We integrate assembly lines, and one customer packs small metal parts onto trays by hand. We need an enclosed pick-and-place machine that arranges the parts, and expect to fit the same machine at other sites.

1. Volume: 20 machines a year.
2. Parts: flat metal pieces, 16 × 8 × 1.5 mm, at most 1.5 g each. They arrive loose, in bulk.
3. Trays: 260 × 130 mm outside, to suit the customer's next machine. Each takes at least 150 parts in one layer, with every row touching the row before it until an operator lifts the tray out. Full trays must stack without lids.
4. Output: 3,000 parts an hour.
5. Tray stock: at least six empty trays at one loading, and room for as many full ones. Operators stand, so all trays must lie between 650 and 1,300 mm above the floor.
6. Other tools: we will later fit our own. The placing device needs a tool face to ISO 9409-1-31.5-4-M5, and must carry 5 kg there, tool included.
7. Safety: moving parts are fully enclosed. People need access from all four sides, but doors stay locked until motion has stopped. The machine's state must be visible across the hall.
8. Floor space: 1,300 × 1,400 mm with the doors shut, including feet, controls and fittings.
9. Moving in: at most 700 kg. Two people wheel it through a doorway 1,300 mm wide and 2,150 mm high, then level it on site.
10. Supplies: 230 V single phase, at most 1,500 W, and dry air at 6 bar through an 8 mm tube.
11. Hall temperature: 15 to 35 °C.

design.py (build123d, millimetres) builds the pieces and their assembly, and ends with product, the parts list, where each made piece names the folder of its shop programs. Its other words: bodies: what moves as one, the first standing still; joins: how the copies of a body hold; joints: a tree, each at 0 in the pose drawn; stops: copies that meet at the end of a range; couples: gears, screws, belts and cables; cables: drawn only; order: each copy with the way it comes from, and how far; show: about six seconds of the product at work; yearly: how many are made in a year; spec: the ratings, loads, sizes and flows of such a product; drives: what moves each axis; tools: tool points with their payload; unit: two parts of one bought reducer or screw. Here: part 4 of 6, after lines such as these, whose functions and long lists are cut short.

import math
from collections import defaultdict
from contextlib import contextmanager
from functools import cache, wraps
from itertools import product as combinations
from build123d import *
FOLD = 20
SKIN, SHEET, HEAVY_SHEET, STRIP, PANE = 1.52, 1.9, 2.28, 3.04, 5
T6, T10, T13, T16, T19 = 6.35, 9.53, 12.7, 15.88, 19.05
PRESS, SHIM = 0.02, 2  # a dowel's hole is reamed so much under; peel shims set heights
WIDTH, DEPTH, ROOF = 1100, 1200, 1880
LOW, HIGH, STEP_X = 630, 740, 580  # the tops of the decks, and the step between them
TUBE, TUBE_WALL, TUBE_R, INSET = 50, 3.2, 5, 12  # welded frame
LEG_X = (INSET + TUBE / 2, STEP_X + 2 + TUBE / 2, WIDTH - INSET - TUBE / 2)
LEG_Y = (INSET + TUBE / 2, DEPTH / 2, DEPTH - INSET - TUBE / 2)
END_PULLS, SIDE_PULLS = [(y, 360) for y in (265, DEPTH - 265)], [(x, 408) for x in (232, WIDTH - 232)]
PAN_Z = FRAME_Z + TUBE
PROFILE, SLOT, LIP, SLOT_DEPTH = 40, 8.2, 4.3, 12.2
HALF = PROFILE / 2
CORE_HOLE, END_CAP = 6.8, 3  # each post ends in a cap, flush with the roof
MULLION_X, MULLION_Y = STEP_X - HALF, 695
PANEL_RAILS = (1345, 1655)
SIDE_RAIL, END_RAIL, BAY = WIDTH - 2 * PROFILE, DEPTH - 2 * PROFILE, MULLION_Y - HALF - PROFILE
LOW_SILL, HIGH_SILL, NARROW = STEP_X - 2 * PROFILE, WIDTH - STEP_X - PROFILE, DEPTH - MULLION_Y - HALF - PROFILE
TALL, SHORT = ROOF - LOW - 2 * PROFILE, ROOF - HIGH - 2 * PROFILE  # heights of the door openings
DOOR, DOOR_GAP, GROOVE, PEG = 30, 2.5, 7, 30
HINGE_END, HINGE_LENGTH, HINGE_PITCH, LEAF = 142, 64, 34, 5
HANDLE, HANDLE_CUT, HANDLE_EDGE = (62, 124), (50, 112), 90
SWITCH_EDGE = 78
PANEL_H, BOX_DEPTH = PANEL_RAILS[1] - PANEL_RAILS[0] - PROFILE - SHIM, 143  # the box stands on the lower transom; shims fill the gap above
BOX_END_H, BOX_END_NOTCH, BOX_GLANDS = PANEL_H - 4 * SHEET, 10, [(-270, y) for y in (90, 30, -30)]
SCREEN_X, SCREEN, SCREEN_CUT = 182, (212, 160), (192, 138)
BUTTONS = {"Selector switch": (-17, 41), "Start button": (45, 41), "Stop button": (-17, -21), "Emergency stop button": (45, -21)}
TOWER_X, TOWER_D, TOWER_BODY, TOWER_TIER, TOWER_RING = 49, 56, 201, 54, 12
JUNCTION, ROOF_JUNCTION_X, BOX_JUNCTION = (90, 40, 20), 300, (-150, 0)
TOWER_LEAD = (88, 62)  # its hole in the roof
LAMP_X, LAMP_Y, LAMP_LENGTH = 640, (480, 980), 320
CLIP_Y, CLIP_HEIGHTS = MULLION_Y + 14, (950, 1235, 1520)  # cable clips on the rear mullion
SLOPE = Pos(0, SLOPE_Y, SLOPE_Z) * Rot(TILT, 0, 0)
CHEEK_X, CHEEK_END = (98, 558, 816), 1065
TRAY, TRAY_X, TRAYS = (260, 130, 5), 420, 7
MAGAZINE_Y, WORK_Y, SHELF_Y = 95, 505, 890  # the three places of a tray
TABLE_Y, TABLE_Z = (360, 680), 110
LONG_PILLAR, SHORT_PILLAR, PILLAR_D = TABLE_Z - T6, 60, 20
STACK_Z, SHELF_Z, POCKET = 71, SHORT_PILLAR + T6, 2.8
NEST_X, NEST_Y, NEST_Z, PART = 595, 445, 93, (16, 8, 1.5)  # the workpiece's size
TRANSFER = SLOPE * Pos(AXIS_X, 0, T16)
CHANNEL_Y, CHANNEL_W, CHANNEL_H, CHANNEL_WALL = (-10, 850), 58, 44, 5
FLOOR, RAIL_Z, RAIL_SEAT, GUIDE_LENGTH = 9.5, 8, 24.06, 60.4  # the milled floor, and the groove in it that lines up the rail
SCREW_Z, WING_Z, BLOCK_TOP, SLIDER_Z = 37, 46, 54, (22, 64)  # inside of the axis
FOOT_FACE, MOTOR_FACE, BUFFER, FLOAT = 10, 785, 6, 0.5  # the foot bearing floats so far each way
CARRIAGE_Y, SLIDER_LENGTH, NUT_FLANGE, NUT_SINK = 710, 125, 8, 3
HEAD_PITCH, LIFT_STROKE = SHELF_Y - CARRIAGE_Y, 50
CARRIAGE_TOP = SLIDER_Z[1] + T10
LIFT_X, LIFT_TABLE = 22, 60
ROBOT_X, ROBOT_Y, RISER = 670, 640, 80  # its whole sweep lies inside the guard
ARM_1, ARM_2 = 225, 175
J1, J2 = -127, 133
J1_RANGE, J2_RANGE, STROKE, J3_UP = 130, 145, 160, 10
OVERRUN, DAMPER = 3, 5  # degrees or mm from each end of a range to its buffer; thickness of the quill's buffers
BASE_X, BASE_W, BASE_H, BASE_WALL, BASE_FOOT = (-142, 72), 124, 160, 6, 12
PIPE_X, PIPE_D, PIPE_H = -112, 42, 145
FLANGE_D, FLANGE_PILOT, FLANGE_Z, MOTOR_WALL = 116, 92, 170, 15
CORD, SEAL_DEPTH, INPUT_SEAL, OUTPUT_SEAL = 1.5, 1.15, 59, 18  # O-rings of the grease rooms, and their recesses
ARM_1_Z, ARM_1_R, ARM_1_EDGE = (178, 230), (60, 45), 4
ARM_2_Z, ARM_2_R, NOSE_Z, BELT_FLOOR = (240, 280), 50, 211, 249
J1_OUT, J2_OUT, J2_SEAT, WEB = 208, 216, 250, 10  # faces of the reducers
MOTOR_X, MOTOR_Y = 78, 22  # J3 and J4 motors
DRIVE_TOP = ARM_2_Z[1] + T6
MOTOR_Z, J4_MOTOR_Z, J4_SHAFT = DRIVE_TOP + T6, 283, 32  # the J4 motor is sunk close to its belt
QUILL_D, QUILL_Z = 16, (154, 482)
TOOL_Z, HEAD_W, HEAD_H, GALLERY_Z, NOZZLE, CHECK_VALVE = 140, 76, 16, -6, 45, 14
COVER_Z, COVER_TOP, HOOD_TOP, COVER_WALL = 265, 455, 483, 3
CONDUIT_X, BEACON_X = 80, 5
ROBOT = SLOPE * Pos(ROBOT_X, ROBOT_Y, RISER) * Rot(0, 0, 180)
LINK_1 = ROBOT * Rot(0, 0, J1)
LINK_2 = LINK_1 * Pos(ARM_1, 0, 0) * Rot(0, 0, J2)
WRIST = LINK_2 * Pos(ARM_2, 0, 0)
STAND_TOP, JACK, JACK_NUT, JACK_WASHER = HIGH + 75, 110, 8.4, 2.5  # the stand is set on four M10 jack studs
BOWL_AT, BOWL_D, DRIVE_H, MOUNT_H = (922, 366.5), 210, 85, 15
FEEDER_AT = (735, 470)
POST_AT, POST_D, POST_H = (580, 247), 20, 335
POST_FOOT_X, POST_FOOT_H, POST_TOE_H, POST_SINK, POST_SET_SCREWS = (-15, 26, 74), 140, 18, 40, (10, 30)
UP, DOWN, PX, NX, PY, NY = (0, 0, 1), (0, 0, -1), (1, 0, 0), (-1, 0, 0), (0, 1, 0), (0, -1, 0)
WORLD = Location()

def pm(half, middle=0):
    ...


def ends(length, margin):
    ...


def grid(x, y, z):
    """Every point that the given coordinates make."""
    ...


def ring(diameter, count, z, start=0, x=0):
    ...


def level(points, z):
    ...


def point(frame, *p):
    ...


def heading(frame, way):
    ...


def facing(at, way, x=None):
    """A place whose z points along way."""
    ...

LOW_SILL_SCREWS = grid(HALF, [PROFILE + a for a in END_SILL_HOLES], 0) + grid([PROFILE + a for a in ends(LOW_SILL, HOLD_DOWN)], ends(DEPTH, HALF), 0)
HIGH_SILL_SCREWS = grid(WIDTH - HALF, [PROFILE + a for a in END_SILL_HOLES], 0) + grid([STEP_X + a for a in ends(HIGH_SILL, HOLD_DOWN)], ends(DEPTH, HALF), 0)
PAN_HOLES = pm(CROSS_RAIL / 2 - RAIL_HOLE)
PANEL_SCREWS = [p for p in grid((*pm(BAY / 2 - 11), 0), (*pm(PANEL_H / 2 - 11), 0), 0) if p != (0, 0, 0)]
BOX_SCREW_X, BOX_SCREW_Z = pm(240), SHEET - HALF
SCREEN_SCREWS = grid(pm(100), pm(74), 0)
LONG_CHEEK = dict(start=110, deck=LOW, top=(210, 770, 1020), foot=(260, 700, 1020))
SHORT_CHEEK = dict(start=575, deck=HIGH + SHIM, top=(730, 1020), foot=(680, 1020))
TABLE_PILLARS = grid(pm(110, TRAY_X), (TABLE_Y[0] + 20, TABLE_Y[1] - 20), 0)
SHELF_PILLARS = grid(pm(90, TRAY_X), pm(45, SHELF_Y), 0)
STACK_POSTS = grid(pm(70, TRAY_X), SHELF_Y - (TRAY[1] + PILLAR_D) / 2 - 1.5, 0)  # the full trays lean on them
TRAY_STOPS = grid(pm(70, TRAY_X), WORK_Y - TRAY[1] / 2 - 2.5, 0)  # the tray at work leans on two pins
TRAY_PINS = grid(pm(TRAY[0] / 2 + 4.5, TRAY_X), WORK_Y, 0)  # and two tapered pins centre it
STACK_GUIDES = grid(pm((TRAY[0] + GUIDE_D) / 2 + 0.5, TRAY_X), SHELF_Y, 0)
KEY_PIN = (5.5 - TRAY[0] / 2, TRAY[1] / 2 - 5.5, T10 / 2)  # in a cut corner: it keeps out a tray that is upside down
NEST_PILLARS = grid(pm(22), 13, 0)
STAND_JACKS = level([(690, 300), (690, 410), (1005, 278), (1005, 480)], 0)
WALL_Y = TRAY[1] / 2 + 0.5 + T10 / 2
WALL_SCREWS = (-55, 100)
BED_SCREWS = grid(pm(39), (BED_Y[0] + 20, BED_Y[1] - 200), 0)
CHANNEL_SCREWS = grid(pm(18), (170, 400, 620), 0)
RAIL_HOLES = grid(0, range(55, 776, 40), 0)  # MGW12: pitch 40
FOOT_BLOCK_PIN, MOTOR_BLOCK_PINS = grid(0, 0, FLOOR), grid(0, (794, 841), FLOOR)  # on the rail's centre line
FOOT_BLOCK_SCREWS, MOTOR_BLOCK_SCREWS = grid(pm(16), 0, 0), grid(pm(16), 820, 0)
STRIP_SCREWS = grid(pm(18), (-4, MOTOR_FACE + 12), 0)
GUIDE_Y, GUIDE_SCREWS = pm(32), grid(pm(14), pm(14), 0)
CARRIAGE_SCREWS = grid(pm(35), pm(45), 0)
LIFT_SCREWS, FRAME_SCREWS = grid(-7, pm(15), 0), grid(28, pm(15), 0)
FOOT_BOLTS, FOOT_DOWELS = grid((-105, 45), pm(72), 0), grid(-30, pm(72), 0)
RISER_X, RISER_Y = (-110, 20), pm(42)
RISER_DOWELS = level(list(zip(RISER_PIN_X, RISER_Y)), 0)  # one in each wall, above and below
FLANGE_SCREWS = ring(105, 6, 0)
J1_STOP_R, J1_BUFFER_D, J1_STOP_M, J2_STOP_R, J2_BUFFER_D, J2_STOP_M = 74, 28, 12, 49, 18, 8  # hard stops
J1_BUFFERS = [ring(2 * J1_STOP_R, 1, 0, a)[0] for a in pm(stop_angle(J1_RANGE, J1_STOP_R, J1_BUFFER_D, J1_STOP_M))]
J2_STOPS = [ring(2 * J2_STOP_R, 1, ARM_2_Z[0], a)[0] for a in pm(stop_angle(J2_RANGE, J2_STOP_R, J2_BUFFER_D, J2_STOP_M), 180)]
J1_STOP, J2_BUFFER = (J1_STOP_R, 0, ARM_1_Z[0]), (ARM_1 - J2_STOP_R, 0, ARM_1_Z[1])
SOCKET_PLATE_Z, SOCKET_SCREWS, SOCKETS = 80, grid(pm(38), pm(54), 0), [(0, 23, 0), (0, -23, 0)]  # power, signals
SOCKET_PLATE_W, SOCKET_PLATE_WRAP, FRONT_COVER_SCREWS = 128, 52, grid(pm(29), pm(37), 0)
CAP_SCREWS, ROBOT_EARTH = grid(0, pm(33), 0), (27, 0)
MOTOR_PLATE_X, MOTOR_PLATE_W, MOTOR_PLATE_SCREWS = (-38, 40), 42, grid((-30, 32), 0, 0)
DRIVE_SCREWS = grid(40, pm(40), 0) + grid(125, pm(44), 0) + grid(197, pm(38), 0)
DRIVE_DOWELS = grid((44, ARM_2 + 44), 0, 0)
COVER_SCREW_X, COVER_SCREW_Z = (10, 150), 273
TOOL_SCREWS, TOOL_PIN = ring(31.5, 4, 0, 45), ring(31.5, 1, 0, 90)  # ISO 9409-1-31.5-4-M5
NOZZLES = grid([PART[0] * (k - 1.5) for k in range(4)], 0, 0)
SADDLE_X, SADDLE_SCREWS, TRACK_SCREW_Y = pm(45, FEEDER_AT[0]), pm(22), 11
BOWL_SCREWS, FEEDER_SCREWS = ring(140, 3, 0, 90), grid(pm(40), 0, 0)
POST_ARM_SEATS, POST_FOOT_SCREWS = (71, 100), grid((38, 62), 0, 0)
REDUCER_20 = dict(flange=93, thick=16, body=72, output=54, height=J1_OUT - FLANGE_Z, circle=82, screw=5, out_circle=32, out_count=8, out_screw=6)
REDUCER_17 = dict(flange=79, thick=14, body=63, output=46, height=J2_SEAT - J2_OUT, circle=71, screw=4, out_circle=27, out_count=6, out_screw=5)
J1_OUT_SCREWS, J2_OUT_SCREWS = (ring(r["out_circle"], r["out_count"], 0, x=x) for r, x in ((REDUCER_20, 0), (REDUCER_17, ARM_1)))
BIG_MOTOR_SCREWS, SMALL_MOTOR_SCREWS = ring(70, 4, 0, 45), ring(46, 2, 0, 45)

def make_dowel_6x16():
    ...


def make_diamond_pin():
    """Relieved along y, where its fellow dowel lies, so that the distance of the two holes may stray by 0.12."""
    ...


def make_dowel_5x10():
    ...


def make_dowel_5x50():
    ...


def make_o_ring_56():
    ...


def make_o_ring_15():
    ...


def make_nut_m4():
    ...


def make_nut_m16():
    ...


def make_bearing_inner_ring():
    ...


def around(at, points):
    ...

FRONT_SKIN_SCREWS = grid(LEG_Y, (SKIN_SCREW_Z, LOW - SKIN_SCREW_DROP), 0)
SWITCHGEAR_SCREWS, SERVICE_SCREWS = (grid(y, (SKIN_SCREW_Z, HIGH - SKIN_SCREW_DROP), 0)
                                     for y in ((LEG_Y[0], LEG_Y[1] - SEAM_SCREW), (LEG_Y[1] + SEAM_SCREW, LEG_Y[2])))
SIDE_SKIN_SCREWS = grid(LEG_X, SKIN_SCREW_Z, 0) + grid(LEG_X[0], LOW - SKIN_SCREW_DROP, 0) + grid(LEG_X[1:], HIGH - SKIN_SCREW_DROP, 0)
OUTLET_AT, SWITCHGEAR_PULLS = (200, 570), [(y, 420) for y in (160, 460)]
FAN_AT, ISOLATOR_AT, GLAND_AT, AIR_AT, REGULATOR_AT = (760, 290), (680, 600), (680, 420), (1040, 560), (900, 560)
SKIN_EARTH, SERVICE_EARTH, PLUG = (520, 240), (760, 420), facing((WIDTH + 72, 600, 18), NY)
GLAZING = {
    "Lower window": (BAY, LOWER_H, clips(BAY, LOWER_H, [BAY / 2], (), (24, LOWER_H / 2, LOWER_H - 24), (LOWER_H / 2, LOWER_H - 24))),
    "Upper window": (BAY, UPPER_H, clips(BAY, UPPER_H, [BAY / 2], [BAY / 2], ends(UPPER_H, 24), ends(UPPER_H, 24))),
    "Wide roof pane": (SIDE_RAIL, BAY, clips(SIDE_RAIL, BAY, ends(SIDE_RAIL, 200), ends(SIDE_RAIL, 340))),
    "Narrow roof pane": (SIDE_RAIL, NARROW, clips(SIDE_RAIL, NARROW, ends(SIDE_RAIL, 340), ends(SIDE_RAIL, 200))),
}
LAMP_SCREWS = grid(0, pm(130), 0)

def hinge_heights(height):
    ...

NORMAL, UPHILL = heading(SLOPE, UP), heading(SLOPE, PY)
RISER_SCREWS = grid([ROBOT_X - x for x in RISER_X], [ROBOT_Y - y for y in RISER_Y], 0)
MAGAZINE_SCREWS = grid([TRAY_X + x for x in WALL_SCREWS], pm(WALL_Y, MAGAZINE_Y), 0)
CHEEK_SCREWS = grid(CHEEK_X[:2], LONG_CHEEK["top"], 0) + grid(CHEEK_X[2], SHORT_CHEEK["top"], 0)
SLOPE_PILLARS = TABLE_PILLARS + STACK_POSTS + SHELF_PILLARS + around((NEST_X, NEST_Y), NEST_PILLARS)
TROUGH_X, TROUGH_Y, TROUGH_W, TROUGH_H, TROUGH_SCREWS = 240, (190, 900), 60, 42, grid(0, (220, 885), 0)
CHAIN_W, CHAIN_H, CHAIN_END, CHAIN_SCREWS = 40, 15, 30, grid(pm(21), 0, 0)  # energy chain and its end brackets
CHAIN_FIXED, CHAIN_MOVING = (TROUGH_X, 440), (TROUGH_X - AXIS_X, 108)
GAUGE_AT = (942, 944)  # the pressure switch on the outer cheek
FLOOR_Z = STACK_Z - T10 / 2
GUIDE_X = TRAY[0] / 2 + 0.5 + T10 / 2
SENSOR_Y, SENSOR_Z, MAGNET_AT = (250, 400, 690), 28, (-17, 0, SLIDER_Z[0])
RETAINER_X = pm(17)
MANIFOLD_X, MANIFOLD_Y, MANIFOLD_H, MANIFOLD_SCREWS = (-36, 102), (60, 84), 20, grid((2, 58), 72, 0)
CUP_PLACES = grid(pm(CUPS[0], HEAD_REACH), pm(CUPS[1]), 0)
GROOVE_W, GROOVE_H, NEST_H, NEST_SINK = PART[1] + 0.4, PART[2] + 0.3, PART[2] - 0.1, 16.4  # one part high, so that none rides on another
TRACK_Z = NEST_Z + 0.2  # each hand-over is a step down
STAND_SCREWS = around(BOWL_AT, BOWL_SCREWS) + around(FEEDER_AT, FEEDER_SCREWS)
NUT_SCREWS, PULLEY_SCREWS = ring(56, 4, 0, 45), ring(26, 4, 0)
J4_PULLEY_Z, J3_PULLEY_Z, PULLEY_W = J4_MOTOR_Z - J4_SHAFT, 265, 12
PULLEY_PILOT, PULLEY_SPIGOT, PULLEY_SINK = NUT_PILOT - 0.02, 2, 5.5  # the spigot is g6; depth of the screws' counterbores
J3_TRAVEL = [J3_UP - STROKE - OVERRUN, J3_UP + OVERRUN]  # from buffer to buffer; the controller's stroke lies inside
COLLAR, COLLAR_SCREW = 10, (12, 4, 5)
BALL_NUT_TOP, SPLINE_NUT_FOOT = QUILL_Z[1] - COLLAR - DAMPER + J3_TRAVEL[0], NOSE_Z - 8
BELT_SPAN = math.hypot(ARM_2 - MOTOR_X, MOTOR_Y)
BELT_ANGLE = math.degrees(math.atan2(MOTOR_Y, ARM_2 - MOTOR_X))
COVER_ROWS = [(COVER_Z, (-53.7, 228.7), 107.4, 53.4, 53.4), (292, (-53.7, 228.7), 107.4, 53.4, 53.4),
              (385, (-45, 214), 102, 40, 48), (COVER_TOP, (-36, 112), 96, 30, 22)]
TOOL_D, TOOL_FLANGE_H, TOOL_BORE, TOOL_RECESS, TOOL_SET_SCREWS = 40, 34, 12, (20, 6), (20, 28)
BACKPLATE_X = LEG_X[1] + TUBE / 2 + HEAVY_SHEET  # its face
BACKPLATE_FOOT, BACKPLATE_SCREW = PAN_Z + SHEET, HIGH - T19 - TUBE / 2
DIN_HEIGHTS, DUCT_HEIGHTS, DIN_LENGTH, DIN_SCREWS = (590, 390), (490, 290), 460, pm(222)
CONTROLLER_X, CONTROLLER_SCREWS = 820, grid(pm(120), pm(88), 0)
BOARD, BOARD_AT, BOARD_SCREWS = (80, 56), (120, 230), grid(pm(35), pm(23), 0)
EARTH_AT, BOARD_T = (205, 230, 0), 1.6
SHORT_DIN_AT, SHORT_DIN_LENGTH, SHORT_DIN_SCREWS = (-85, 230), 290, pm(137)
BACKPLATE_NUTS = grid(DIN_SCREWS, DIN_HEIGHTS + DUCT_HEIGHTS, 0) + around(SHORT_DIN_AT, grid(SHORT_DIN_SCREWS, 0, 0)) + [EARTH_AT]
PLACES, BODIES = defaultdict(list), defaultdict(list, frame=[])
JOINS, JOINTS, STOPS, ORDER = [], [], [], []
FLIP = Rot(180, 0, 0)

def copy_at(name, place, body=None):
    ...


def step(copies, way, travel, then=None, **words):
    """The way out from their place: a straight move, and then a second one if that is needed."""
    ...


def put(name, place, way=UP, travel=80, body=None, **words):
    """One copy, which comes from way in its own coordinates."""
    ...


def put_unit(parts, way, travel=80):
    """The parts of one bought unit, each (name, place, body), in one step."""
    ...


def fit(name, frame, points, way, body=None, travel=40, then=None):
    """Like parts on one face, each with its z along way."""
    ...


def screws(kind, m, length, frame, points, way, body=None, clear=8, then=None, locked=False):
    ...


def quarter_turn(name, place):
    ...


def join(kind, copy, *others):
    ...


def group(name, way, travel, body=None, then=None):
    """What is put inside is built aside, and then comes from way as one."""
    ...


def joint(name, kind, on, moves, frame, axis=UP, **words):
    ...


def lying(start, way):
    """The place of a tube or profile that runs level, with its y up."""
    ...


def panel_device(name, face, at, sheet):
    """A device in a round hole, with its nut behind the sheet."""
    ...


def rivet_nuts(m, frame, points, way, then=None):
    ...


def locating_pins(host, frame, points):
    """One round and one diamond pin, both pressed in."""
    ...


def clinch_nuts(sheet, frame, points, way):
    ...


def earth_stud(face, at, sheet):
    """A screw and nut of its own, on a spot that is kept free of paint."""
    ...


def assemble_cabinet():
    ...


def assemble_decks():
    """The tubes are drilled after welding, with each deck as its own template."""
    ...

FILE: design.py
def assemble_skins():
    rear = facing((WIDTH - INSET, 0, 0), PX, PY)
    skins = [("Front skin", facing((INSET - SKIN, 0, 0), PX, PY), False, FRONT_SKIN_SCREWS, END_PULLS, SKIN_EARTH),
             ("Side skin", facing((0, INSET, 0), NY, PX), True, SIDE_SKIN_SCREWS, SIDE_PULLS, SKIN_EARTH),
             ("Side skin", facing((0, DEPTH - INSET + SKIN, 0), NY, PX), False, SIDE_SKIN_SCREWS, SIDE_PULLS, SKIN_EARTH),
             ("Service panel", rear, True, SERVICE_SCREWS, (), SERVICE_EARTH),
             ("Switchgear cover", rear, True, SWITCHGEAR_SCREWS, SWITCHGEAR_PULLS, SKIN_EARTH)]
    for k, (name, place, top_out, holes, pulls, earth) in enumerate(skins):
        out, z = (UP, SKIN) if top_out else (DOWN, 0)
        face, stud = place * Pos(0, 0, SKIN), place * facing((*earth, z), out, PX) * FLIP
        rivet_nuts(5, place, level(holes, SKIN - z), out)
        with group(f"skin {k + 1}", heading(place, out), 100):
            skin = put(name, place)
            join("press", skin, put("Earth stud", stud, DOWN, 20))  # the sheet is kept free of paint round it
            put("Earth lug", stud * Pos(0, 0, SKIN), travel=20)
            put("Nut M4", stud * Pos(0, 0, SKIN + 1.6), travel=20)
            join("snap", skin, *[put("Recessed pull", place * facing((*at, z), out, PX)) for at in pulls])
            if name == "Switchgear cover":
                join("snap", skin, put("Outlet filter", face * Pos(*OUTLET_AT)))
            if name == "Service panel":
                join("snap", skin, put("Filter fan", face * Pos(*FAN_AT)))
                for device, at in (("Main switch", ISOLATOR_AT), ("Cable gland", GLAND_AT), ("Air unit", AIR_AT), ("Lift regulator", REGULATOR_AT)):
                    panel_device(device, face, at, SKIN)
        screws("Button", 5, 12, place, level(holes, z), out)


CARRIAGE = TRANSFER * Pos(0, CARRIAGE_Y, 0)
HEADS = {"lower head": CARRIAGE * Pos(LIFT_X, 0, CARRIAGE_TOP), "upper head": CARRIAGE * Pos(LIFT_X, HEAD_PITCH, CARRIAGE_TOP)}
TRANSFER_RANGE = [FOOT_FACE + HEAVY_SHEET + BUFFER + NUT_FLANGE + SLIDER_LENGTH / 2 - CARRIAGE_Y,
                  MOTOR_FACE - HEAVY_SHEET - BUFFER - SLIDER_LENGTH / 2 - CARRIAGE_Y]


def on_screw(y, way=PY):
    return TRANSFER * facing((0, y, SCREW_Z), way, PX)


def assemble_end_block(name, face, way, bearings, play=0):
    put(name, TRANSFER)
    for k in range(bearings, 0, -1):
        place = on_screw(face, way) * Pos(0, 0, -7 * k - play)
        outer, inner = put_unit([("Bearing outer ring", place), ("Bearing inner ring", place, "transfer screw")], heading(place, UP), 30)
        join("press", inner, "Transfer ball screw-1")
    retainer = put("Bearing retainer", on_screw(face, way))
    screws("Button", 4, 8, on_screw(face, way), grid(RETAINER_X, 0, HEAVY_SHEET), UP)
    join("glue", put("End buffer", on_screw(face, way) * Pos(0, 0, HEAVY_SHEET)), retainer)


def assemble_transfer():
    downhill = heading(SLOPE, NY)
    channel = put("Transfer channel", TRANSFER)
    put("Transfer bed", TRANSFER, DOWN)
    screws("Countersunk", 5, 25, TRANSFER, level(CHANNEL_SCREWS, -T16), DOWN)
    put("Guide rail", TRANSFER * Pos(0, 0, RAIL_Z))
    screws("Cap", 4, 10, TRANSFER, level(RAIL_HOLES, RAIL_Z + 4), UP)
    for y in GUIDE_Y:  # slid on from the rail's end, once all its screws are tight
        put("Guide block", CARRIAGE * Pos(0, y, RAIL_Z), PY, 220, "carriage")
    locating_pins(channel, TRANSFER, level(MOTOR_BLOCK_PINS, FLOOR - 9))
    join("press", channel, *fit("Dowel 6x16", TRANSFER, level(FOOT_BLOCK_PIN, FLOOR - 9), UP))
    with group("spindle", NORMAL, 80):
        nut = on_screw(CARRIAGE_Y - SLIDER_LENGTH / 2)
        put_unit([("Transfer ball screw", on_screw(0), "transfer screw"), ("Transfer ball nut", nut, "carriage")], NORMAL)
        with group("slider", UPHILL, 200, "carriage"):
            slider = put("Slider", CARRIAGE)
            join("glue", put("Switch magnet", CARRIAGE * Pos(*MAGNET_AT), DOWN, 15), slider)
        screws("Button", 4, 12, nut, grid(pm(16), 0, NUT_SINK - NUT_FLANGE), DOWN, "carriage")
        with group("fixed bearing", UPHILL, 70):
            assemble_end_block("Motor block", MOTOR_FACE, NY, 2)
        put("Bearing lock nut", on_screw(MOTOR_FACE + 14), body="transfer screw")
        with group("foot bearing", downhill, 40):
            assemble_end_block("Foot block", FOOT_FACE, PY, 1, FLOAT)
    screws("Cap", 5, 20, TRANSFER, FOOT_BLOCK_SCREWS + MOTOR_BLOCK_SCREWS, DOWN)
    screws("Cap", 3, 30, CARRIAGE, [(x, y + at, BLOCK_TOP - 5.5) for at in GUIDE_Y for x, y, _ in GUIDE_SCREWS], UP, "carriage")
    coupling = put("Coupling", on_screw(MOTOR_FACE + 29), body="transfer screw")
    motor = on_screw(CHANNEL_Y[1], NY)
    _, rotor = put_unit([("Brake motor", motor), ("Brake motor rotor", motor, "transfer screw")], UPHILL)
    join("clamp", coupling, rotor, "Transfer ball screw-1")
    screws("Cap", 4, 12, motor, level(SMALL_MOTOR_SCREWS, -5), DOWN)
    put("Cover strip", TRANSFER * Pos(0, 0, BLOCK_TOP))
    screws("Button", 4, 10, TRANSFER, level(STRIP_SCREWS, BLOCK_TOP + STRIP), UP)
    for y in SENSOR_Y:
        put("Transfer sensor", TRANSFER * facing((-CHANNEL_W / 2, y, SENSOR_Z), NX, PY))
    screws("Cap", 3, 12, TRANSFER, grid(-CHANNEL_W / 2 - 7.5, SENSOR_Y, SENSOR_Z), NX)
    joint("transfer", "slide", "frame", "carriage", CARRIAGE * Pos(0, 0, FLOOR + 5), PY, range=TRANSFER_RANGE)
    joint("transfer screw", "hinge", "frame", "transfer screw", on_screw(MOTOR_FACE))
    STOPS.extend([{"joint": "transfer", "at": TRANSFER_RANGE[0], "between": ["Transfer ball nut-1", "End buffer-2"]},
                  {"joint": "transfer", "at": TRANSFER_RANGE[1], "between": ["Slider-1", "End buffer-1"]}])


def chain_end(place):
    put("Energy chain end", place)
    screws("Cap", 4, 25, place, level(CHAIN_SCREWS, CHAIN_H + 3), UP)


def assemble_heads():
    with group("tray heads", NORMAL, 120, "carriage"):
        put("Carriage plate", CARRIAGE * Pos(0, 0, CARRIAGE_TOP))
        put("Carriage manifold", CARRIAGE * Pos(0, 0, CARRIAGE_TOP))
        screws("Cap", 4, 20, CARRIAGE, level(MANIFOLD_SCREWS, CARRIAGE_TOP + MANIFOLD_H - 7), UP)
        chain_end(CARRIAGE * Pos(*CHAIN_MOVING, SLIDER_Z[1]) * FLIP)
        for head, place in HEADS.items():
            cylinder, table = put_unit([("Lift cylinder", place), ("Lift table", place, head)], NORMAL)
            screws("Button", 5, 20, place, level(LIFT_SCREWS, -T10), DOWN)
            put("Vacuum ejector", place * facing((-20, 0, 58), NX, UP))
            screws("Cap", 3, 30, place, grid(-44, pm(14), 58), NX)
            put("Head frame", place * Pos(0, 0, LIFT_TABLE - T10), PX, body=head)
            screws("Cap", 5, 20, place, level(FRAME_SCREWS, LIFT_TABLE - T10), DOWN, head)
            cups = [copy_at("Tray suction cup", place * Pos(x, y, LIFT_TABLE - T10), head) for x, y, _ in CUP_PLACES]
            step(cups, heading(place, DOWN), 30)
            lift = head.replace("head", "lift")
            off_the_table = {"transfer": round(MAGAZINE_Y + HEAD_PITCH - point(SLOPE.inverse(), *place.position)[1])}  # elsewhere a tray ends the stroke
            joint(lift, "slide", "carriage", head, place * Pos(11, 0, 80), range=[-LIFT_STROKE, 0], after=off_the_table)
            STOPS.extend({"joint": lift, "at": at, "between": [table, cylinder]} for at in (-LIFT_STROKE, 0))
    screws("Cap", 5, 20, CARRIAGE, level(CARRIAGE_SCREWS, CARRIAGE_TOP), UP, "carriage")


MAGAZINE = SLOPE * Pos(TRAY_X, MAGAZINE_Y, 0)
GAUGE_FACE = facing((CHEEK_X[0] - T16 / 2, *GAUGE_AT), NX, NY)


def assemble_incline():
    fit("Peel shim", WORLD, grid(CHEEK_X[2], SHORT_CHEEK["foot"], HIGH), UP)
    with group("incline", UP, 500):
        locating_pins(put("Work plate", SLOPE), ROBOT, level(RISER_DOWELS, -RISER - 9))
        for y in RISER_Y:
            put("Riser wall", ROBOT * Pos(0, y, -RISER))
        screws("Cap", 8, 35, SLOPE, level(RISER_SCREWS, -T16), DOWN)
        with group("riser plate", NORMAL, 80):
            riser = put("Riser plate", ROBOT)
            locating_pins(riser, ROBOT * FLIP, [(x, -y, T19 - 9) for x, y, _ in RISER_DOWELS])
        screws("Cap", 8, 35, ROBOT, grid(RISER_X, RISER_Y, 0), UP)
        locating_pins(riser, ROBOT, level(FOOT_DOWELS, -9))
        fit("Long pillar", SLOPE, TABLE_PILLARS + STACK_POSTS, UP)
        fit("Short pillar", SLOPE, SHELF_PILLARS + around((NEST_X, NEST_Y), NEST_PILLARS), UP)
        screws("Cap", 6, 30, SLOPE, level(SLOPE_PILLARS, -T16), DOWN)
        put("Arranging table", SLOPE * Pos(0, 0, TABLE_Z))
        fit("Tray pin", SLOPE, level(TRAY_PINS, TABLE_Z), UP)
        with group("shelf", NORMAL, 80):
            put("Outfeed shelf", SLOPE * Pos(0, 0, SHELF_Z))
            fit("Stack guide", SLOPE, level(STACK_GUIDES, SHELF_Z), UP)
            screws("Cap", 5, 16, SLOPE, level(STACK_GUIDES, SHORT_PILLAR), DOWN)
        screws("Countersunk", 6, 20, SLOPE, level(TABLE_PILLARS, TABLE_Z) + level(SHELF_PILLARS, SHELF_Z), UP)
        join("press", "Arranging table-1", *fit("Dowel 5x10", SLOPE, level(TRAY_STOPS, LONG_PILLAR), UP))
        nest = SLOPE * Pos(NEST_X, NEST_Y, NEST_Z)
        put("Pick nest", nest)
        screws("Cap", 6, 30, nest, level(NEST_PILLARS, NEST_H - NEST_SINK), UP)
        with group("magazine", NORMAL, 130):
            floor = put("Magazine floor", MAGAZINE * Pos(0, 0, FLOOR_Z))
            join("press", floor, *fit("Dowel 5x50", MAGAZINE, level([KEY_PIN], STACK_Z - T10), UP))
            for side in (-1, 1):
                put("Magazine wall", MAGAZINE * Pos(0, side * WALL_Y, 0), (0, side, 0))
                screws("Button", 5, 20, MAGAZINE, grid(WALL_SCREWS, side * (WALL_Y + T10 / 2), FLOOR_Z), (0, side, 0))
                put("Magazine guide", MAGAZINE * Pos(side * GUIDE_X, 0, 0), (side, 0, 0))
                screws("Button", 5, 20, MAGAZINE, grid(side * (GUIDE_X + T10 / 2), pm(40), FLOOR_Z), (side, 0, 0))
        screws("Cap", 5, 25, SLOPE, level(MAGAZINE_SCREWS, -T16), DOWN)
        for name, x in zip(("Outer cheek", "Inner cheek", "Short cheek"), CHEEK_X):
            put(name, Pos(x, 0, 0), DOWN)
        screws("Cap", 6, 30, SLOPE, CHEEK_SCREWS, UP)
        put_unit([("Pressure switch", GAUGE_FACE), ("Pressure switch display", GAUGE_FACE)], NX)
        screws("Cap", 4, 25, GAUGE_FACE, grid(pm(10), 0, -T16), DOWN)
        with group("transfer axis", NORMAL, 130):
            assemble_transfer()
        screws("Cap", 6, 30, TRANSFER, BED_SCREWS, UP)
        put("Cable trough", SLOPE * Pos(TROUGH_X, 0) * Rot(0, 0, 90))
        screws("Button", 5, 12, SLOPE * Pos(TROUGH_X, 0), level(TROUGH_SCREWS, SKIN), UP)
        chain_end(SLOPE * Pos(*CHAIN_FIXED, SKIN))
        assemble_heads()
    screws("Cap", 8, 35, WORLD, grid(CHEEK_X[:2], LONG_CHEEK["foot"], LOW - T19), DOWN, clear=50, then=(-700, 0, 0))
    screws("Cap", 8, 35, WORLD, grid(CHEEK_X[2], SHORT_CHEEK["foot"], HIGH - T19), DOWN, clear=50, then=(400, 0, 0))


def assemble_wave_drive(axis, seat_place, size, output_place, output_body):
    """Motor and reducer on the two sides of a wall; the reducer seats on seat_place."""
    motor, rotor_body = seat_place * Pos(0, 0, -MOTOR_WALL), f"{axis} rotor"
    put("O-ring 56x1.5", motor * Pos(0, 0, SEAL_DEPTH / 2), DOWN, 40)
    put_unit([(f"{axis} motor", motor), (f"{axis} oil seal", motor), (f"{axis} rotor", motor, rotor_body)], heading(motor, DOWN))
    screws("Cap", 5, 20, motor, level(BIG_MOTOR_SCREWS, -8), DOWN)
    put("O-ring 56x1.5", seat_place * Pos(0, 0, -SEAL_DEPTH / 2), UP, 40)
    put_unit([(f"{axis} circular spline", seat_place), (f"{axis} flexspline", output_place, output_body),
              (f"{axis} wave generator", seat_place, rotor_body)], heading(motor, UP))
    screws("Cap", size["screw"], 5 * size["screw"], seat_place, ring(size["circle"], 8, size["thick"], 22.5), UP)
    screws("Cap", 4, 12, seat_place, [(0, 0, 18)], UP, rotor_body, locked=True)


@contextmanager
def quill_motor(name, slide, case, shaft, y, face):
    """A motor on its slide, built aside and screwed to the drive plate."""
    axis = LINK_2 * Pos(MOTOR_X, y, 0)
    motor = axis * Pos(0, 0, face)
    with group(f"{name} motor", NORMAL, 70):
        put(slide, axis * Pos(0, 0, MOTOR_Z))
        put_unit([(case, motor * FLIP * Rot(0, 0, 90)), (shaft, motor * FLIP, f"{name} rotor")], NORMAL)
        screws("Cap", 4, 10, motor, level(SMALL_MOTOR_SCREWS, 5), UP)
        yield axis
    screws("Cap", 4, 12, axis, level(MOTOR_PLATE_SCREWS, MOTOR_Z), UP, locked=True)
    joint(f"{name} rotor", "hinge", "arm 2", f"{name} rotor", motor)


def assemble_arm_2():
    put("Arm 2", LINK_2)
    assemble_wave_drive("J2", LINK_2 * Pos(0, 0, J2_SEAT) * FLIP, REDUCER_17, LINK_1 * Pos(ARM_1, 0, J2_SEAT) * FLIP, "arm 1")
    screws("Cap", J2_STOP_M, 16, LINK_2, J2_STOPS, DOWN)
    locating_pins("Arm 2-1", LINK_2, level(DRIVE_DOWELS, ARM_2_Z[1] - 10))
    below = heading(SLOPE, DOWN)
    put_unit([("Spline nut bearing", WRIST), ("Spline nut", WRIST, "spline nut")], below)
    screws("Cap", 4, 12, WRIST, level(NUT_SCREWS, NOSE_Z - 6), DOWN)
    put("J4 nut pulley", WRIST * Pos(0, 0, J4_PULLEY_Z), body="spline nut")
    screws("Cap", 3, 12, WRIST, level(PULLEY_SCREWS, J4_PULLEY_Z + PULLEY_W - PULLEY_SINK), UP, "spline nut")
    # The J4 belt is laid in the open arm, on the flange of the nut's pulley; the motor's pulley drops into its loop later
    put("J4 belt", WRIST * Pos(0, 0, J4_PULLEY_Z) * Rot(0, 0, BELT_ANGLE))
    with group("J3 drive", NORMAL, 120):  # built and tensioned on the bench, open from below
        put("Drive plate", LINK_2 * Pos(0, 0, DRIVE_TOP))
        put_unit([("Ball nut bearing", WRIST), ("Ball nut", WRIST, "ball nut")], NORMAL)
        screws("Cap", 4, 12, WRIST, level(NUT_SCREWS, DRIVE_TOP + 6), UP)
        put("J3 nut pulley", WRIST * Pos(0, 0, J3_PULLEY_Z + PULLEY_W) * FLIP, body="ball nut")
        screws("Cap", 3, 12, WRIST, level(PULLEY_SCREWS, J3_PULLEY_Z + PULLEY_SINK), DOWN, "ball nut")
        with quill_motor("J3", "Motor plate", "Brake motor", "Brake motor rotor", MOTOR_Y, MOTOR_Z) as axis:
            pulley = axis * Pos(0, 0, J3_PULLEY_Z)
        with group("J3 belt on its pulley", below, 40):
            put("J3 motor pulley", pulley, body="J3 rotor")
            put("J3 belt", WRIST * Pos(0, 0, J3_PULLEY_Z) * Rot(0, 0, -BELT_ANGLE), NX, BELT_SPAN, then=Vector(below) * 20)
        screws("Set", 5, 6, pulley, [(-9.5, 0, PULLEY_W / 2)], NX, "J3 rotor", locked=True)
    screws("Cap", 4, 16, LINK_2, level(DRIVE_SCREWS, DRIVE_TOP), UP)
    with quill_motor("J4", "J4 cradle", "J4 gear motor", "J4 gear motor shaft", -MOTOR_Y, J4_MOTOR_Z) as axis:
        put("J4 motor pulley", axis * Pos(0, 0, J4_PULLEY_Z), DOWN, 40, "J4 rotor")
        screws("Set", 5, 6, axis, [(-10.5, 0, J4_PULLEY_Z + PULLEY_W + 5)], NX, "J4 rotor", locked=True)
    quill = put("Quill", WRIST, UP, 200, "quill")
    for face in (WRIST * Pos(0, 0, QUILL_Z[1] - COLLAR), WRIST * Pos(0, 0, SPLINE_NUT_FOOT - J3_TRAVEL[1] - DAMPER) * FLIP):
        with group(f"quill stop {len(PLACES['Stop collar']) + 1}", heading(face, UP), 50, "quill"):
            collar = put("Stop collar", face)
            join("glue", put("Quill buffer", face * Pos(0, 0, -DAMPER), DOWN, 20), collar)
        screws("Cap", 4, 12, face, [COLLAR_SCREW], PY, "quill", locked=True)
        join("clamp", collar, quill)


SOCKET_PLATE = ROBOT * facing((BASE_X[0], 0, SOCKET_PLATE_Z), NX, NY)
TOOL = WRIST * Pos(0, 0, TOOL_Z)


def assemble_robot():
    put("Robot base", ROBOT)
    screws("Cap", 8, 30, ROBOT, level(FOOT_BOLTS, BASE_FOOT), UP)
    with group("J1 drive", NORMAL, 140):
        put("J1 flange", ROBOT * Pos(0, 0, BASE_H))
        assemble_wave_drive("J1", ROBOT * Pos(0, 0, FLANGE_Z), REDUCER_20, LINK_1 * Pos(0, 0, FLANGE_Z), "arm 1")
    screws("Cap", 5, 20, ROBOT, level(FLANGE_SCREWS, FLANGE_Z), UP)
    fit("J1 stop buffer", ROBOT, level(J1_BUFFERS, BASE_H), UP)
    with group("sockets", PX, 70):
        put("Socket plate", SOCKET_PLATE * Rot(0, 0, 90))
        earth_stud(SOCKET_PLATE * Pos(0, 0, SHEET), ROBOT_EARTH, SHEET)
        for name, at in zip(("Power socket", "Signal socket"), SOCKETS):
            put(name, SOCKET_PLATE * Pos(*at[:2], SHEET))
            put("Conduit nut", SOCKET_PLATE * Pos(*at) * FLIP, travel=30)
    screws("Button", 4, 8, SOCKET_PLATE, level(SOCKET_SCREWS, SHEET), UP)
    front = ROBOT * facing((BASE_X[1], 0, SOCKET_PLATE_Z), PX, PY)
    put("Base front cover", front, travel=30)
    screws("Button", 4, 8, front, level(FRONT_COVER_SCREWS, SHEET), UP)
    with group("first arm", NORMAL, 60, "arm 1"):
        put("Arm 1", LINK_1)
        put("O-ring 15x1.5", LINK_1 * Pos(0, 0, J1_OUT + SEAL_DEPTH / 2), DOWN, 40)
        put("O-ring 15x1.5", LINK_1 * Pos(ARM_1, 0, J2_OUT - SEAL_DEPTH / 2), UP, 40)
        screws("Cap", J1_STOP_M, 25, LINK_1, [J1_STOP], DOWN)
        fit("J2 stop buffer", LINK_1, [J2_BUFFER], UP)
    screws("Cap", 6, 20, LINK_1, level(J1_OUT_SCREWS, J1_OUT + WEB), UP, "arm 1")
    put("Shoulder cap", LINK_1 * Pos(0, 0, ARM_1_Z[1]), body="arm 1")
    screws("Countersunk", 3, 10, LINK_1, level(CAP_SCREWS, ARM_1_Z[1]), UP, "arm 1")
    with group("second arm", NORMAL, 100, "arm 2"):
        assemble_arm_2()
    screws("Cap", 5, 20, LINK_1, level(J2_OUT_SCREWS, J2_OUT - WEB), DOWN, "arm 1", clear=35, then=(400, 0, 0))
    with group("tool", heading(SLOPE, DOWN), 30, "quill"):
        head = put("Vacuum head", TOOL)
        for side in (1, -1):
            join("glue", head, *screws("Set", 6, 6, TOOL, [(side * HEAD_W / 2, 0, GALLERY_Z)], (side, 0, 0)))  # plugs, with thread sealant
        fit("Tube fitting", TOOL, [(0, 0, 4)], UP)
        join("press", head, *fit("Dowel 5x10", TOOL, level(TOOL_PIN, -5), UP))
        put("Tool flange", TOOL)
        screws("Cap", 5, 25, TOOL, level(TOOL_SCREWS, -HEAD_H), DOWN)
        for name, z in (("Vacuum check valve", -HEAD_H), ("Suction cup nozzle", -HEAD_H - CHECK_VALVE)):
            step([copy_at(name, TOOL * Pos(x, y, z)) for x, y, _ in NOZZLES], heading(TOOL, DOWN), 20)
    screws("Set", 5, 12, TOOL, grid(19.5, 0, TOOL_SET_SCREWS), PX, "quill", locked=True)
    with group("cover", NORMAL, 240, "arm 2"):
        cover = put("Arm cover", LINK_2)
        top = LINK_2 * Pos(0, 0, COVER_TOP)
        fit("Conduit fitting", top, [(CONDUIT_X, 0, 0)], UP)
        fit("Conduit nut", top, [(CONDUIT_X, 0, -COVER_WALL)], DOWN)
        panel_device("Servo lamp", top, (BEACON_X, 0), COVER_WALL)
        hood = put("Quill hood", WRIST)
        join("glue", hood, cover)
        join("snap", put("Quill grommet", WRIST * Pos(0, 0, HOOD_TOP)), hood)
    for side in (1, -1):
        screws("Button", 4, 10, LINK_2, grid(COVER_SCREW_X, side * COVER_ROWS[0][2] / 2, COVER_SCREW_Z), (0, side, 0), "arm 2", locked=True)
    fit("Harness pipe", ROBOT, [(PIPE_X, 0, BASE_H)], UP)
    fit("Conduit fitting", ROBOT, [(PIPE_X, 0, BASE_H + PIPE_H)], UP)
    # The SCARA's own ranges; the controller's zones must keep the arm off its pipe, the stations and the tray heads
    joint("J1", "hinge", "frame", "arm 1", ROBOT * Pos(0, 0, J1_OUT), range=list(pm(J1_RANGE, -J1)))
    joint("J2", "hinge", "arm 1", "arm 2", LINK_2 * Pos(0, 0, J2_OUT), range=list(pm(J2_RANGE, -J2)))
    joint("J4", "hinge", "arm 2", "spline nut", WRIST * Pos(0, 0, NOSE_Z), range=[-360, 360])
    joint("J3", "slide", "spline nut", "quill", WRIST * Pos(0, 0, NOSE_Z), range=J3_TRAVEL)
    joint("J1 rotor", "hinge", "frame", "J1 rotor", ROBOT * Pos(0, 0, BASE_H))
    joint("J2 rotor", "hinge", "arm 2", "J2 rotor", LINK_2 * Pos(0, 0, J2_SEAT))
    joint("ball nut", "hinge", "arm 2", "ball nut", WRIST * Pos(0, 0, DRIVE_TOP))
    STOPS.extend([{"joint": "J3", "at": J3_TRAVEL[0], "between": ["Quill buffer-1", "Ball nut-1"]},
                  {"joint": "J3", "at": J3_TRAVEL[1], "between": ["Quill buffer-2", "Spline nut-1"]}])


# Post arms: height, bearing, how far out the device lies, and on which side
POST_ARMS = {"Nest camera": (1004, 186, POST_ARM_SEATS[1], -1), "Pick valve": (1036, 0, POST_ARM_SEATS[0], -1)}
POST_BLOCKS = {"Gooseneck lamp": Pos(*POST_AT, 1058), "Vacuum filter": Pos(*POST_AT, 1162) * Rot(0, 0, -107)}  # the filter points away from the SCARA


def on_post(device):
    z, turn, out, side = POST_ARMS[device]
    return Pos(*POST_AT, z) * Rot(0, 0, turn) * Pos(out, side * 15, 0) * Rot(0, 0, 90 - 90 * side)

def assemble_feeding():
    under = STAND_TOP - T13 - JACK_WASHER
    fit("Jack stud", WORLD, level(STAND_JACKS, HIGH - 17 + JACK), UP)
    for name, z in (("Nut M10", HIGH), ("Nut M10", under - JACK_NUT), ("Large washer M10", under)):
        fit(name, WORLD, level(STAND_JACKS, z), UP, travel=JACK)
    with group("feeders", UP, 50, then=(600, 0, 0)):
        put("Feeder stand", Pos(0, 0, STAND_TOP))
        put("Linear feeder", Pos(*FEEDER_AT, STAND_TOP))
        with group("bowl feeder", UP, 80):
            bowl = Pos(*BOWL_AT, STAND_TOP)
            put_unit([("Bowl drive", bowl), ("Feeder bowl", bowl * Pos(0, 0, DRIVE_H))], UP)
            step([copy_at("Bowl mount", bowl * Pos(*p)) for p in BOWL_SCREWS], DOWN, 30)
        screws("Cap", 6, 20, WORLD, level(STAND_SCREWS, STAND_TOP - T13), DOWN, locked=True)
        for x in SADDLE_X:
            saddle = Pos(x, FEEDER_AT[1], STAND_TOP + DRIVE_H)
            put("Track saddle", saddle)
            screws("Cap", 4, 16, saddle, grid(0, SADDLE_SCREWS, 8), UP, locked=True)
        track = SLOPE * Pos(0, NEST_Y, TRACK_Z)
        put("Feed track", track)
        put("Track cover", track * Pos(0, 0, GROOVE_H))
        screws("Button", 4, 16, track, grid(SADDLE_X, TRACK_SCREW_Y, GROOVE_H + SKIN), UP, locked=True)
    for name, z in (("Large washer M10", STAND_TOP), ("Nut M10", STAND_TOP + JACK_WASHER)):
        fit(name, WORLD, level(STAND_JACKS, z), UP)
    foot = Pos(*POST_AT, HIGH)
    put("Post foot", foot)
    screws("Cap", 8, 35, foot, level(POST_FOOT_SCREWS, POST_TOE_H), UP)
    post = put("Station post", foot * Pos(0, 0, POST_FOOT_H - POST_SINK), travel=50)
    screws("Set", 6, 8, foot, grid(POST_D / 2 + 8, 0, [POST_FOOT_H - z for z in POST_SET_SCREWS]), PX, clear=20, locked=True)
    clear = HIGH + POST_FOOT_H + POST_H
    for device, (z, turn, *_) in POST_ARMS.items():
        arm = Pos(*POST_AT, z) * Rot(0, 0, turn)
        with group(device.lower(), UP, clear - z):
            join("clamp", put("Post arm", arm), post)
            put(device, on_post(device), PY)
            screws("Cap", 4, 35, on_post(device), grid(pm(10), -30, 0), NY)
            screws("Cap", 5, 30, arm, [(-18, -15, 0)], NY)
    for device, place in POST_BLOCKS.items():
        put(device, place, travel=clear - place.position.Z)
        screws("Set", 6, 8, place, [(0, -POST_D / 2 - 8, 0)], NY, locked=True)


PAN_Y = [(a + b) / 2 for a, b in zip(LEG_Y, LEG_Y[1:])]
BACKPLATE = facing((BACKPLATE_X, PAN_Y[0], 0), PX, PY)
CONTROLLER = Pos(CONTROLLER_X, PAN_Y[1], PAN_Z + SHEET)
DIN_ROWS = [[("Power supply", -180), ("Servo driver", -120), ("Mains terminals", -66), ("Contactor", -10), ("Contactor", 40),
             ("Mains filter", 110), ("Circuit breaker", 170)],
            [("Vision unit", -185), ("PLC", -77), ("Safety relay", 33), ("Terminal strip", 140)]]


def assemble_electrics():
    for y in PAN_Y:
        rivet_nuts(6, Pos(0, y, PAN_Z), grid(LEG_X[::2], PAN_HOLES, 0), UP)
        rivet_nuts(6, Pos(0, y, PAN_Z), grid(LEG_X[1], PAN_HOLES, 0), UP, then=(-700, 0, 0))
        with group(f"floor pan {PAN_Y.index(y) + 1}", UP, 10, then=(WIDTH, 0, 0)):
            pan = put("Floor pan", Pos(0, y, PAN_Z))
            if y == PAN_Y[1]:
                clinch_nuts(pan, CONTROLLER, level(CONTROLLER_SCREWS, -SHEET), DOWN)
        screws("Button", 6, 16, Pos(0, y, PAN_Z), grid(LEG_X[::2], PAN_HOLES, SHEET), UP)
    frame_earth = (PAN_Y[1] - PAN_Y[0] + PAN_HOLES[0], BACKPLATE_SCREW, -HEAVY_SHEET)
    rivet_nuts(6, BACKPLATE, grid(PAN_HOLES, BACKPLATE_SCREW, -HEAVY_SHEET) + [frame_earth], UP, then=(0, 0, 100))
    put("Frame earth lug", BACKPLATE * Pos(frame_earth) * Rot(0, 0, 180), travel=20, then=(0, 0, 100))
    screws("Button", 6, 16, BACKPLATE * Pos(frame_earth), [(0, 0, 1.6)], UP, then=(0, 0, 100))
    with group("switchgear", PX, 100, then=(0, 0, HIGH)):
        plate = put("Backplate", BACKPLATE)
        clinch_nuts(plate, BACKPLATE, level(BACKPLATE_NUTS, -HEAVY_SHEET), DOWN)
        board = BACKPLATE * Pos(*BOARD_AT, 8 - HEAVY_SHEET)
        join("press", plate, *fit("Standoff", board, level(BOARD_SCREWS, -8), UP))
        put("Valve board", board)
        screws("Button", 3, 6, board, level(BOARD_SCREWS, BOARD_T), UP)
        put("Earth bar", BACKPLATE * Pos(*EARTH_AT))
        screws("Button", 4, 12, BACKPLATE, level([EARTH_AT], 6), UP)
        for y, duct, row in zip(DIN_HEIGHTS, DUCT_HEIGHTS, DIN_ROWS):
            rail = put("DIN rail", BACKPLATE * Pos(0, y))
            put("Wire duct", BACKPLATE * Pos(0, duct))
            screws("Button", 4, 8, BACKPLATE, grid(DIN_SCREWS, y, 1) + grid(DIN_SCREWS, duct, 2), UP)
            join("snap", rail, *[put(name, BACKPLATE * Pos(x, y)) for name, x in row])
        low_row = BACKPLATE * Pos(*SHORT_DIN_AT)
        rail = put("Short DIN rail", low_row)
        screws("Button", 4, 8, low_row, grid(SHORT_DIN_SCREWS, 0, 1), UP)
        join("snap", rail, put("Signal terminals", low_row))
    screws("Button", 6, 16, BACKPLATE, grid(PAN_HOLES, BACKPLATE_SCREW, 0), UP)
    for y, thick in zip(PAN_Y, (SHEET + HEAVY_SHEET, SHEET)):
        screws("Button", 6, 16, Pos(0, y, PAN_Z), grid(LEG_X[1], PAN_HOLES, thick), UP, then=(-700, 0, 0))
    put("Robot controller", CONTROLLER, travel=HIGH)
    screws("Button", 4, 8, CONTROLLER, level(CONTROLLER_SCREWS, 2), UP, locked=True)


def member(name, place, length, way, travel, both=True):
    """A profile with its end screws started, slid into place along the slot that takes their heads."""
    with group(f"{name.lower()} {len(PLACES[name]) + 1}", way, travel):
        copy = put(name, place)
        screws("Button", 8, 20, place, [(0, 0, length + LIP)], UP)
        if both:
            screws("Button", 8, 20, place, [(0, 0, -LIP)], DOWN)
    return copy


def assemble_guard():
    top = ROOF - HALF
    for wall, x, deck, height, out in (("Front", HALF, LOW, TALL, NX), ("Rear", WIDTH - HALF, HIGH, SHORT, PX)):
        with group(f"{wall.lower()} wall", out, 80):
            member(f"{wall} mullion", Pos(x, MULLION_Y, deck + PROFILE), height, UP, 50)
            for z in PANEL_RAILS * (wall == "Front"):
                member("Panel transom", lying((x, PROFILE, z), PY), BAY, UP, ROOF - z)
            member("End sill", lying((x, PROFILE, deck + HALF), PY), END_RAIL, NY, DEPTH - MULLION_Y)
            member("End header", lying((x, PROFILE, top), PY), END_RAIL, NY, DEPTH - MULLION_Y)
    member("Roof beam", lying((PROFILE, MULLION_Y, top), PX), SIDE_RAIL, PY, DEPTH - MULLION_Y + PROFILE)
    for k, (y, out) in enumerate(zip(ends(DEPTH, HALF), (NY, PY))):
        with group(f"side wall {k + 1}", out, 80):
            member("Side mullion", Pos(MULLION_X, y, LOW), TALL + PROFILE, UP, 50, both=False)
            member("High sill", lying((STEP_X, y, HIGH + HALF), PX), HIGH_SILL, DOWN, 170)
            member("Low sill", lying((PROFILE, y, LOW + HALF), PX), LOW_SILL, DOWN, 60)
            member("Side header", lying((PROFILE, y, top), PX), SIDE_RAIL, PX, STEP_X)
    for name, x, y, z in (("Panel post", HALF, HALF, LOW), ("Long post", HALF, DEPTH - HALF, LOW),
                          ("Short post", WIDTH - HALF, HALF, HIGH), ("Short post", WIDTH - HALF, DEPTH - HALF, HIGH)):
        put(name, Pos(x, y, z), UP, ROOF - z + 10)
    seat_z = PROFILE - SLOT_DEPTH
    for holes, deck, out in ((LOW_SILL_SCREWS, LOW, NX), (HIGH_SILL_SCREWS, HIGH, PX)):
        for sill, way in ((holes[:3], out), (holes[3::2], NY), (holes[4::2], PY)):
            screws("Cap", 6, 40, WORLD, level(sill, deck + seat_z), UP, clear=20, then=Vector(way) * 100)


PANEL = facing((SHEET, PROFILE + BAY / 2, (sum(PANEL_RAILS) - SHIM) / 2), NX, NY)
TOWER_FOOT = Pos(TOWER_X, HALF, ROOF)


def assemble_controls():
    for side in (1, -1):
        for x in BOX_SCREW_X:
            quarter_turn("Hammer nut", PANEL * facing((x, side * PANEL_H / 2 + SHIM * (side > 0), BOX_SCREW_Z), (0, -side, 0), PX))
    with group("panel box", NX, 170):
        box = put("Panel box", PANEL)
        clinch_nuts(box, PANEL, [(x, y, -SHEET) for x, y, _ in PANEL_SCREWS if y], DOWN)
        for side in (1, -1):  # TIG stitches
            place = PANEL * Pos(side * (BAY / 2 - 1), 0) * Rot(0, 0, -90 * side)
            with group(f"box end {(3 - side) // 2}", heading(place, PY), 80):
                end = put("Panel box end", place)
                clinch_nuts(end, place, [(0, -FOLD / 2, -SHEET)], DOWN)
            join("weld", end, box)
        junction = PANEL * Pos(*BOX_JUNCTION, SHEET - BOX_DEPTH) * Rot(0, 0, 90)
        put("Junction box", junction)
        screws("Cap", 4, 20, junction, [(0, 0, 14)], UP)
        fit("Nut M4", junction, [(0, 0, -SHEET)], DOWN)
    step([copy_at("Peel shim", PANEL * facing((x, PANEL_H / 2, BOX_SCREW_Z), PY)) for x in BOX_SCREW_X], NX, 40)
    for side in (1, -1):
        screws("Button", 5, 12, PANEL, grid(BOX_SCREW_X, side * (PANEL_H / 2 - SHEET), BOX_SCREW_Z), (0, -side, 0), clear=28, then=(-100, 0, 0))
    for at in BOX_GLANDS:
        panel_device("Cable gland", PANEL * Pos(*at, -BOX_DEPTH) * FLIP, (0, 0), SHEET)
    face = PANEL * Pos(0, 0, SHEET)
    with group("control panel", NX, 80):
        put("Control panel", PANEL)
        for name, at in BUTTONS.items():
            panel_device(name, face, at, SHEET)
        screen = face * Pos(SCREEN_X, 0)
        put_unit([("Touchscreen", screen), ("Touchscreen display", screen)], NX)
        screws("Button", 4, 8, screen, level(SCREEN_SCREWS, -SHEET), DOWN)
    screws("Button", 4, 8, face, PANEL_SCREWS, UP)
    junction = Pos(ROOF_JUNCTION_X, MULLION_Y, ROOF - PROFILE) * FLIP
    quarter_turn("Hammer nut", junction)
    put("Junction box", junction)
    screws("Cap", 5, 25, junction, [(0, 0, 14)], UP)
    join("glue", "Rear mullion-1", *[put("Cable clip", facing((WIDTH - PROFILE, CLIP_Y, z), NX, NY), travel=20) for z in CLIP_HEIGHTS])
    hook = facing((0, 540, PANEL_RAILS[1]), NX, NY)
    for x in pm(32):
        quarter_turn("Hammer nut", hook * Pos(x, 0))
    put("Pendant hook", hook)
    screws("Button", 5, 12, hook, grid(pm(32), 0, 3), UP)


def assemble_tower_light():
    join("snap", put("Lead grommet", Pos(*TOWER_LEAD, ROOF)), "Wide roof pane-1")
    quarter_turn("Hammer nut", TOWER_FOOT)
    parts = [(name, TOWER_FOOT) for name in ("Tower foot", "Tower pivot", "Tower body")]
    for k, colour in enumerate(("Green", "Amber", "Red")):
        tier = TOWER_FOOT * Pos(0, 0, TOWER_BODY + k * (TOWER_RING + TOWER_TIER))
        parts += [("Tower ring", tier), (f"{colour} lens", tier * Pos(0, 0, TOWER_RING))]
    put_unit(parts + [("Tower cap", tier * Pos(0, 0, TOWER_RING + TOWER_TIER))], UP)


def assemble_glazing():
    openings = {  # the corner of each opening, and the profiles that the clips point out of
        "Lower window": (facing((0, PROFILE + BAY, LOW + PROFILE), NX, NY), {PY: "End sill-1", PX: "Front mullion-1", NX: "Panel post-1"}),
        "Upper window": (facing((0, PROFILE + BAY, PANEL_RAILS[1] + HALF), NX, NY),
                         {PY: "Panel transom-2", NY: "End header-1", PX: "Front mullion-1", NX: "Panel post-1"}),
        "Wide roof pane": (Pos(PROFILE, PROFILE, ROOF), {PY: "Side header-1", NY: "Roof beam-1"}),
        "Narrow roof pane": (Pos(PROFILE, MULLION_Y + HALF, ROOF), {PY: "Roof beam-1", NY: "Side header-2"})}
    lamps = dict(zip(("Wide roof pane", "Narrow roof pane"), LAMP_Y))
    for name, (place, hosts) in openings.items():
        held = GLAZING[name][2]
        for at, way in held:
            join("clamp", quarter_turn("Pane clip", place * facing((*at, -HALF), way, Vector(UP).cross(Vector(way)))), hosts[way])
        if name in lamps:
            with group(name.lower(), UP, 100):
                put(name, place)
                put("Roof lamp", Pos(LAMP_X, lamps[name], ROOF - PANE), DOWN)
                screws("Button", 5, 12, Pos(LAMP_X, lamps[name], ROOF), LAMP_SCREWS, UP)
        else:
            put(name, place)
        screws("Button", 5, 12, place, [(x + 13 * way[0], y + 13 * way[1], 0) for (x, y), way in held], UP)


# Doors: the opening's hinged edge, the way to its other edge, the way in, width, height, bars, pane
DOORS = {"near low door": ((PROFILE, 0), PX, PY, LOW_SILL, TALL, "Low", "Low"),
         "near high door": ((WIDTH - PROFILE, 0), NX, PY, HIGH_SILL, SHORT, "High", "High"),
         "front door": ((0, DEPTH - PROFILE), NY, PX, NARROW, TALL, "Narrow", "Front"),
         "far low door": ((PROFILE, DEPTH), PX, NY, LOW_SILL, TALL, "Low", "Low"),
         "far high door": ((WIDTH - PROFILE, DEPTH), NX, NY, HIGH_SILL, SHORT, "High", "High"),
         "wide rear door": ((WIDTH, PROFILE), PY, NX, BAY, SHORT, "Wide", "Wide"),
         "narrow rear door": ((WIDTH, DEPTH - PROFILE), NY, NX, NARROW, SHORT, "Narrow", "Narrow")}


def door_switch_place(edge, across, inward, width):
    at = Vector(*edge, ROOF - HALF) + Vector(across) * (width - SWITCH_EDGE) + Vector(inward) * PROFILE
    return facing(at, inward, Vector(UP).cross(Vector(inward)))


def assemble_door(name, edge, across, inward, width, height, bars, pane):
    door = facing((*edge, ROOF - PROFILE - height / 2), Vector(across).cross(Vector(inward)), across)
    size, middle = "Tall" if height == TALL else "Short", DOOR_GAP + DOOR / 2
    hinges = [door * Pos(0, -LEAF, z) for z in sorted(hinge_heights(height), key=lambda z: point(door, 0, 0, z)[2])]
    switch = door_switch_place(edge, across, inward, width)

    def stile_with_corners(kind, place):
        stile_copy = put(f"{size} {kind} stile", place)
        corners = [put("Door corner", place * turn * Pos(0, 0, middle - height / 2), DOWN, 40) for turn in (WORLD, FLIP)]
        join("press", stile_copy, *corners)
        return corners
    for hinge in hinges:
        nut = hinge * facing((-HALF, LEAF, 0), NY, UP)
        step([copy_at("Double slot nut", nut)], UP, ROOF - nut.position.Z + 40)
    with group(name, heading(door, NY), 80, name):
        first = stile_with_corners("hinge", door * Pos(middle, DOOR / 2, 0))
        cross = [copy_at(f"{bars} door bar", door * facing((width / 2, DOOR / 2, side * (height / 2 - middle)), (side, 0, 0), (0, 0, -side))) for side in (-1, 1)]
        step(cross, across, 40)
        glass = put(f"{pane} door pane", door * facing((0, DOOR / 2, 0), NY, PX), PX, width)
        with group(f"{name} edge", across, 40):
            second = stile_with_corners("latch", door * Pos(width - middle, DOOR / 2, 0) * Rot(0, 0, 180))
        for bar, *corners in zip(cross, first, second):
            join("press", bar, *corners)
        join("snap", put("Door handle", door * facing((width - HANDLE_EDGE, (DOOR - PANE) / 2, 0), NY, PX)), glass)
        target = switch * Pos(0, -HALF - middle, DOOR - PROFILE)
        put("Door target", target)
        screws("Countersunk", 5, 16, target, [(0, 0, 5)], UP)
        for hinge in hinges:
            leaves = put_unit([("Hinge door leaf", hinge), ("Hinge frame leaf", hinge, "frame")], heading(door, NY))
            screws("Countersunk", 5, 16, hinge, grid(middle, 0, pm(HINGE_PITCH / 2)), NY)
    for hinge in hinges:
        screws("Countersunk", 5, 16, hinge, grid(-HALF, 0, pm(HINGE_PITCH / 2)), NY)
    catch = [f"Door target-{len(PLACES['Door target'])}", f"Door switch-{len(PLACES['Door target'])}"]
    joint(name, "hinge", "frame", name, hinges[0], DOWN, range=[0, 180], holds_by=catch)
    STOPS.extend([{"joint": name, "at": 0, "between": catch}, {"joint": name, "at": 180, "between": leaves}])


def cap_posts():
    """Once the hinges' nuts have been slid down the slots."""
    for name in ("Panel post", "Long post", "Short post"):
        for k, place in enumerate(PLACES[name], 1):
            x, y, _ = place.position
            join("press", put("Profile end cap", Pos(x, y, ROOF - END_CAP), travel=30), f"{name}-{k}")


def assemble_machine():
    assemble_cabinet()
    assemble_electrics()
    assemble_decks()
    assemble_incline()
    assemble_robot()
    assemble_feeding()
    under = "Magazine floor-1"
    for k in range(TRAYS):
        tray = put("Tray", MAGAZINE * Pos(0, -0.5, STACK_Z + k * TRAY[2]))
        join("rests", tray, under, "Magazine wall-1")
        under = tray
    assemble_guard()
    for door in DOORS.values():
        switch = door_switch_place(*door[:4])
        quarter_turn("Hammer nut", switch)
        put("Door switch", switch, travel=20)
        screws("Cap", 5, 25, switch, [(0, 0, 14)], UP)
    assemble_controls()
    assemble_glazing()
    for name, door in DOORS.items():
        assemble_door(name, *door)
    cap_posts()
    assemble_tower_light()
    assemble_skins()
    put("Mains plug", PLUG)


def copies(name, part):
    return [place * part for place in PLACES[name]]


assemble_machine()

if __name__ == "__main__":
    assembly = Compound(children=[
        *copies("Dowel 6x16", make_dowel_6x16()),  # Dowel 6x16
        *copies("Diamond pin", make_diamond_pin()),  # Diamond pin
        *copies("Dowel 5x10", make_dowel_5x10()),  # Dowel 5x10
        *copies("Dowel 5x50", make_dowel_5x50()),  # Dowel 5x50
        *copies("O-ring 56x1.5", make_o_ring_56()),  # O-ring 56x1.5
        *copies("O-ring 15x1.5", make_o_ring_15()),  # O-ring 15x1.5
        *copies("Nut M4", make_nut_m4()),  # Nut M4
        *copies("Nut M16", make_nut_m16()),  # Nut M16
        *copies("Bearing inner ring", make_bearing_inner_ring()),  # Bearing inner ring
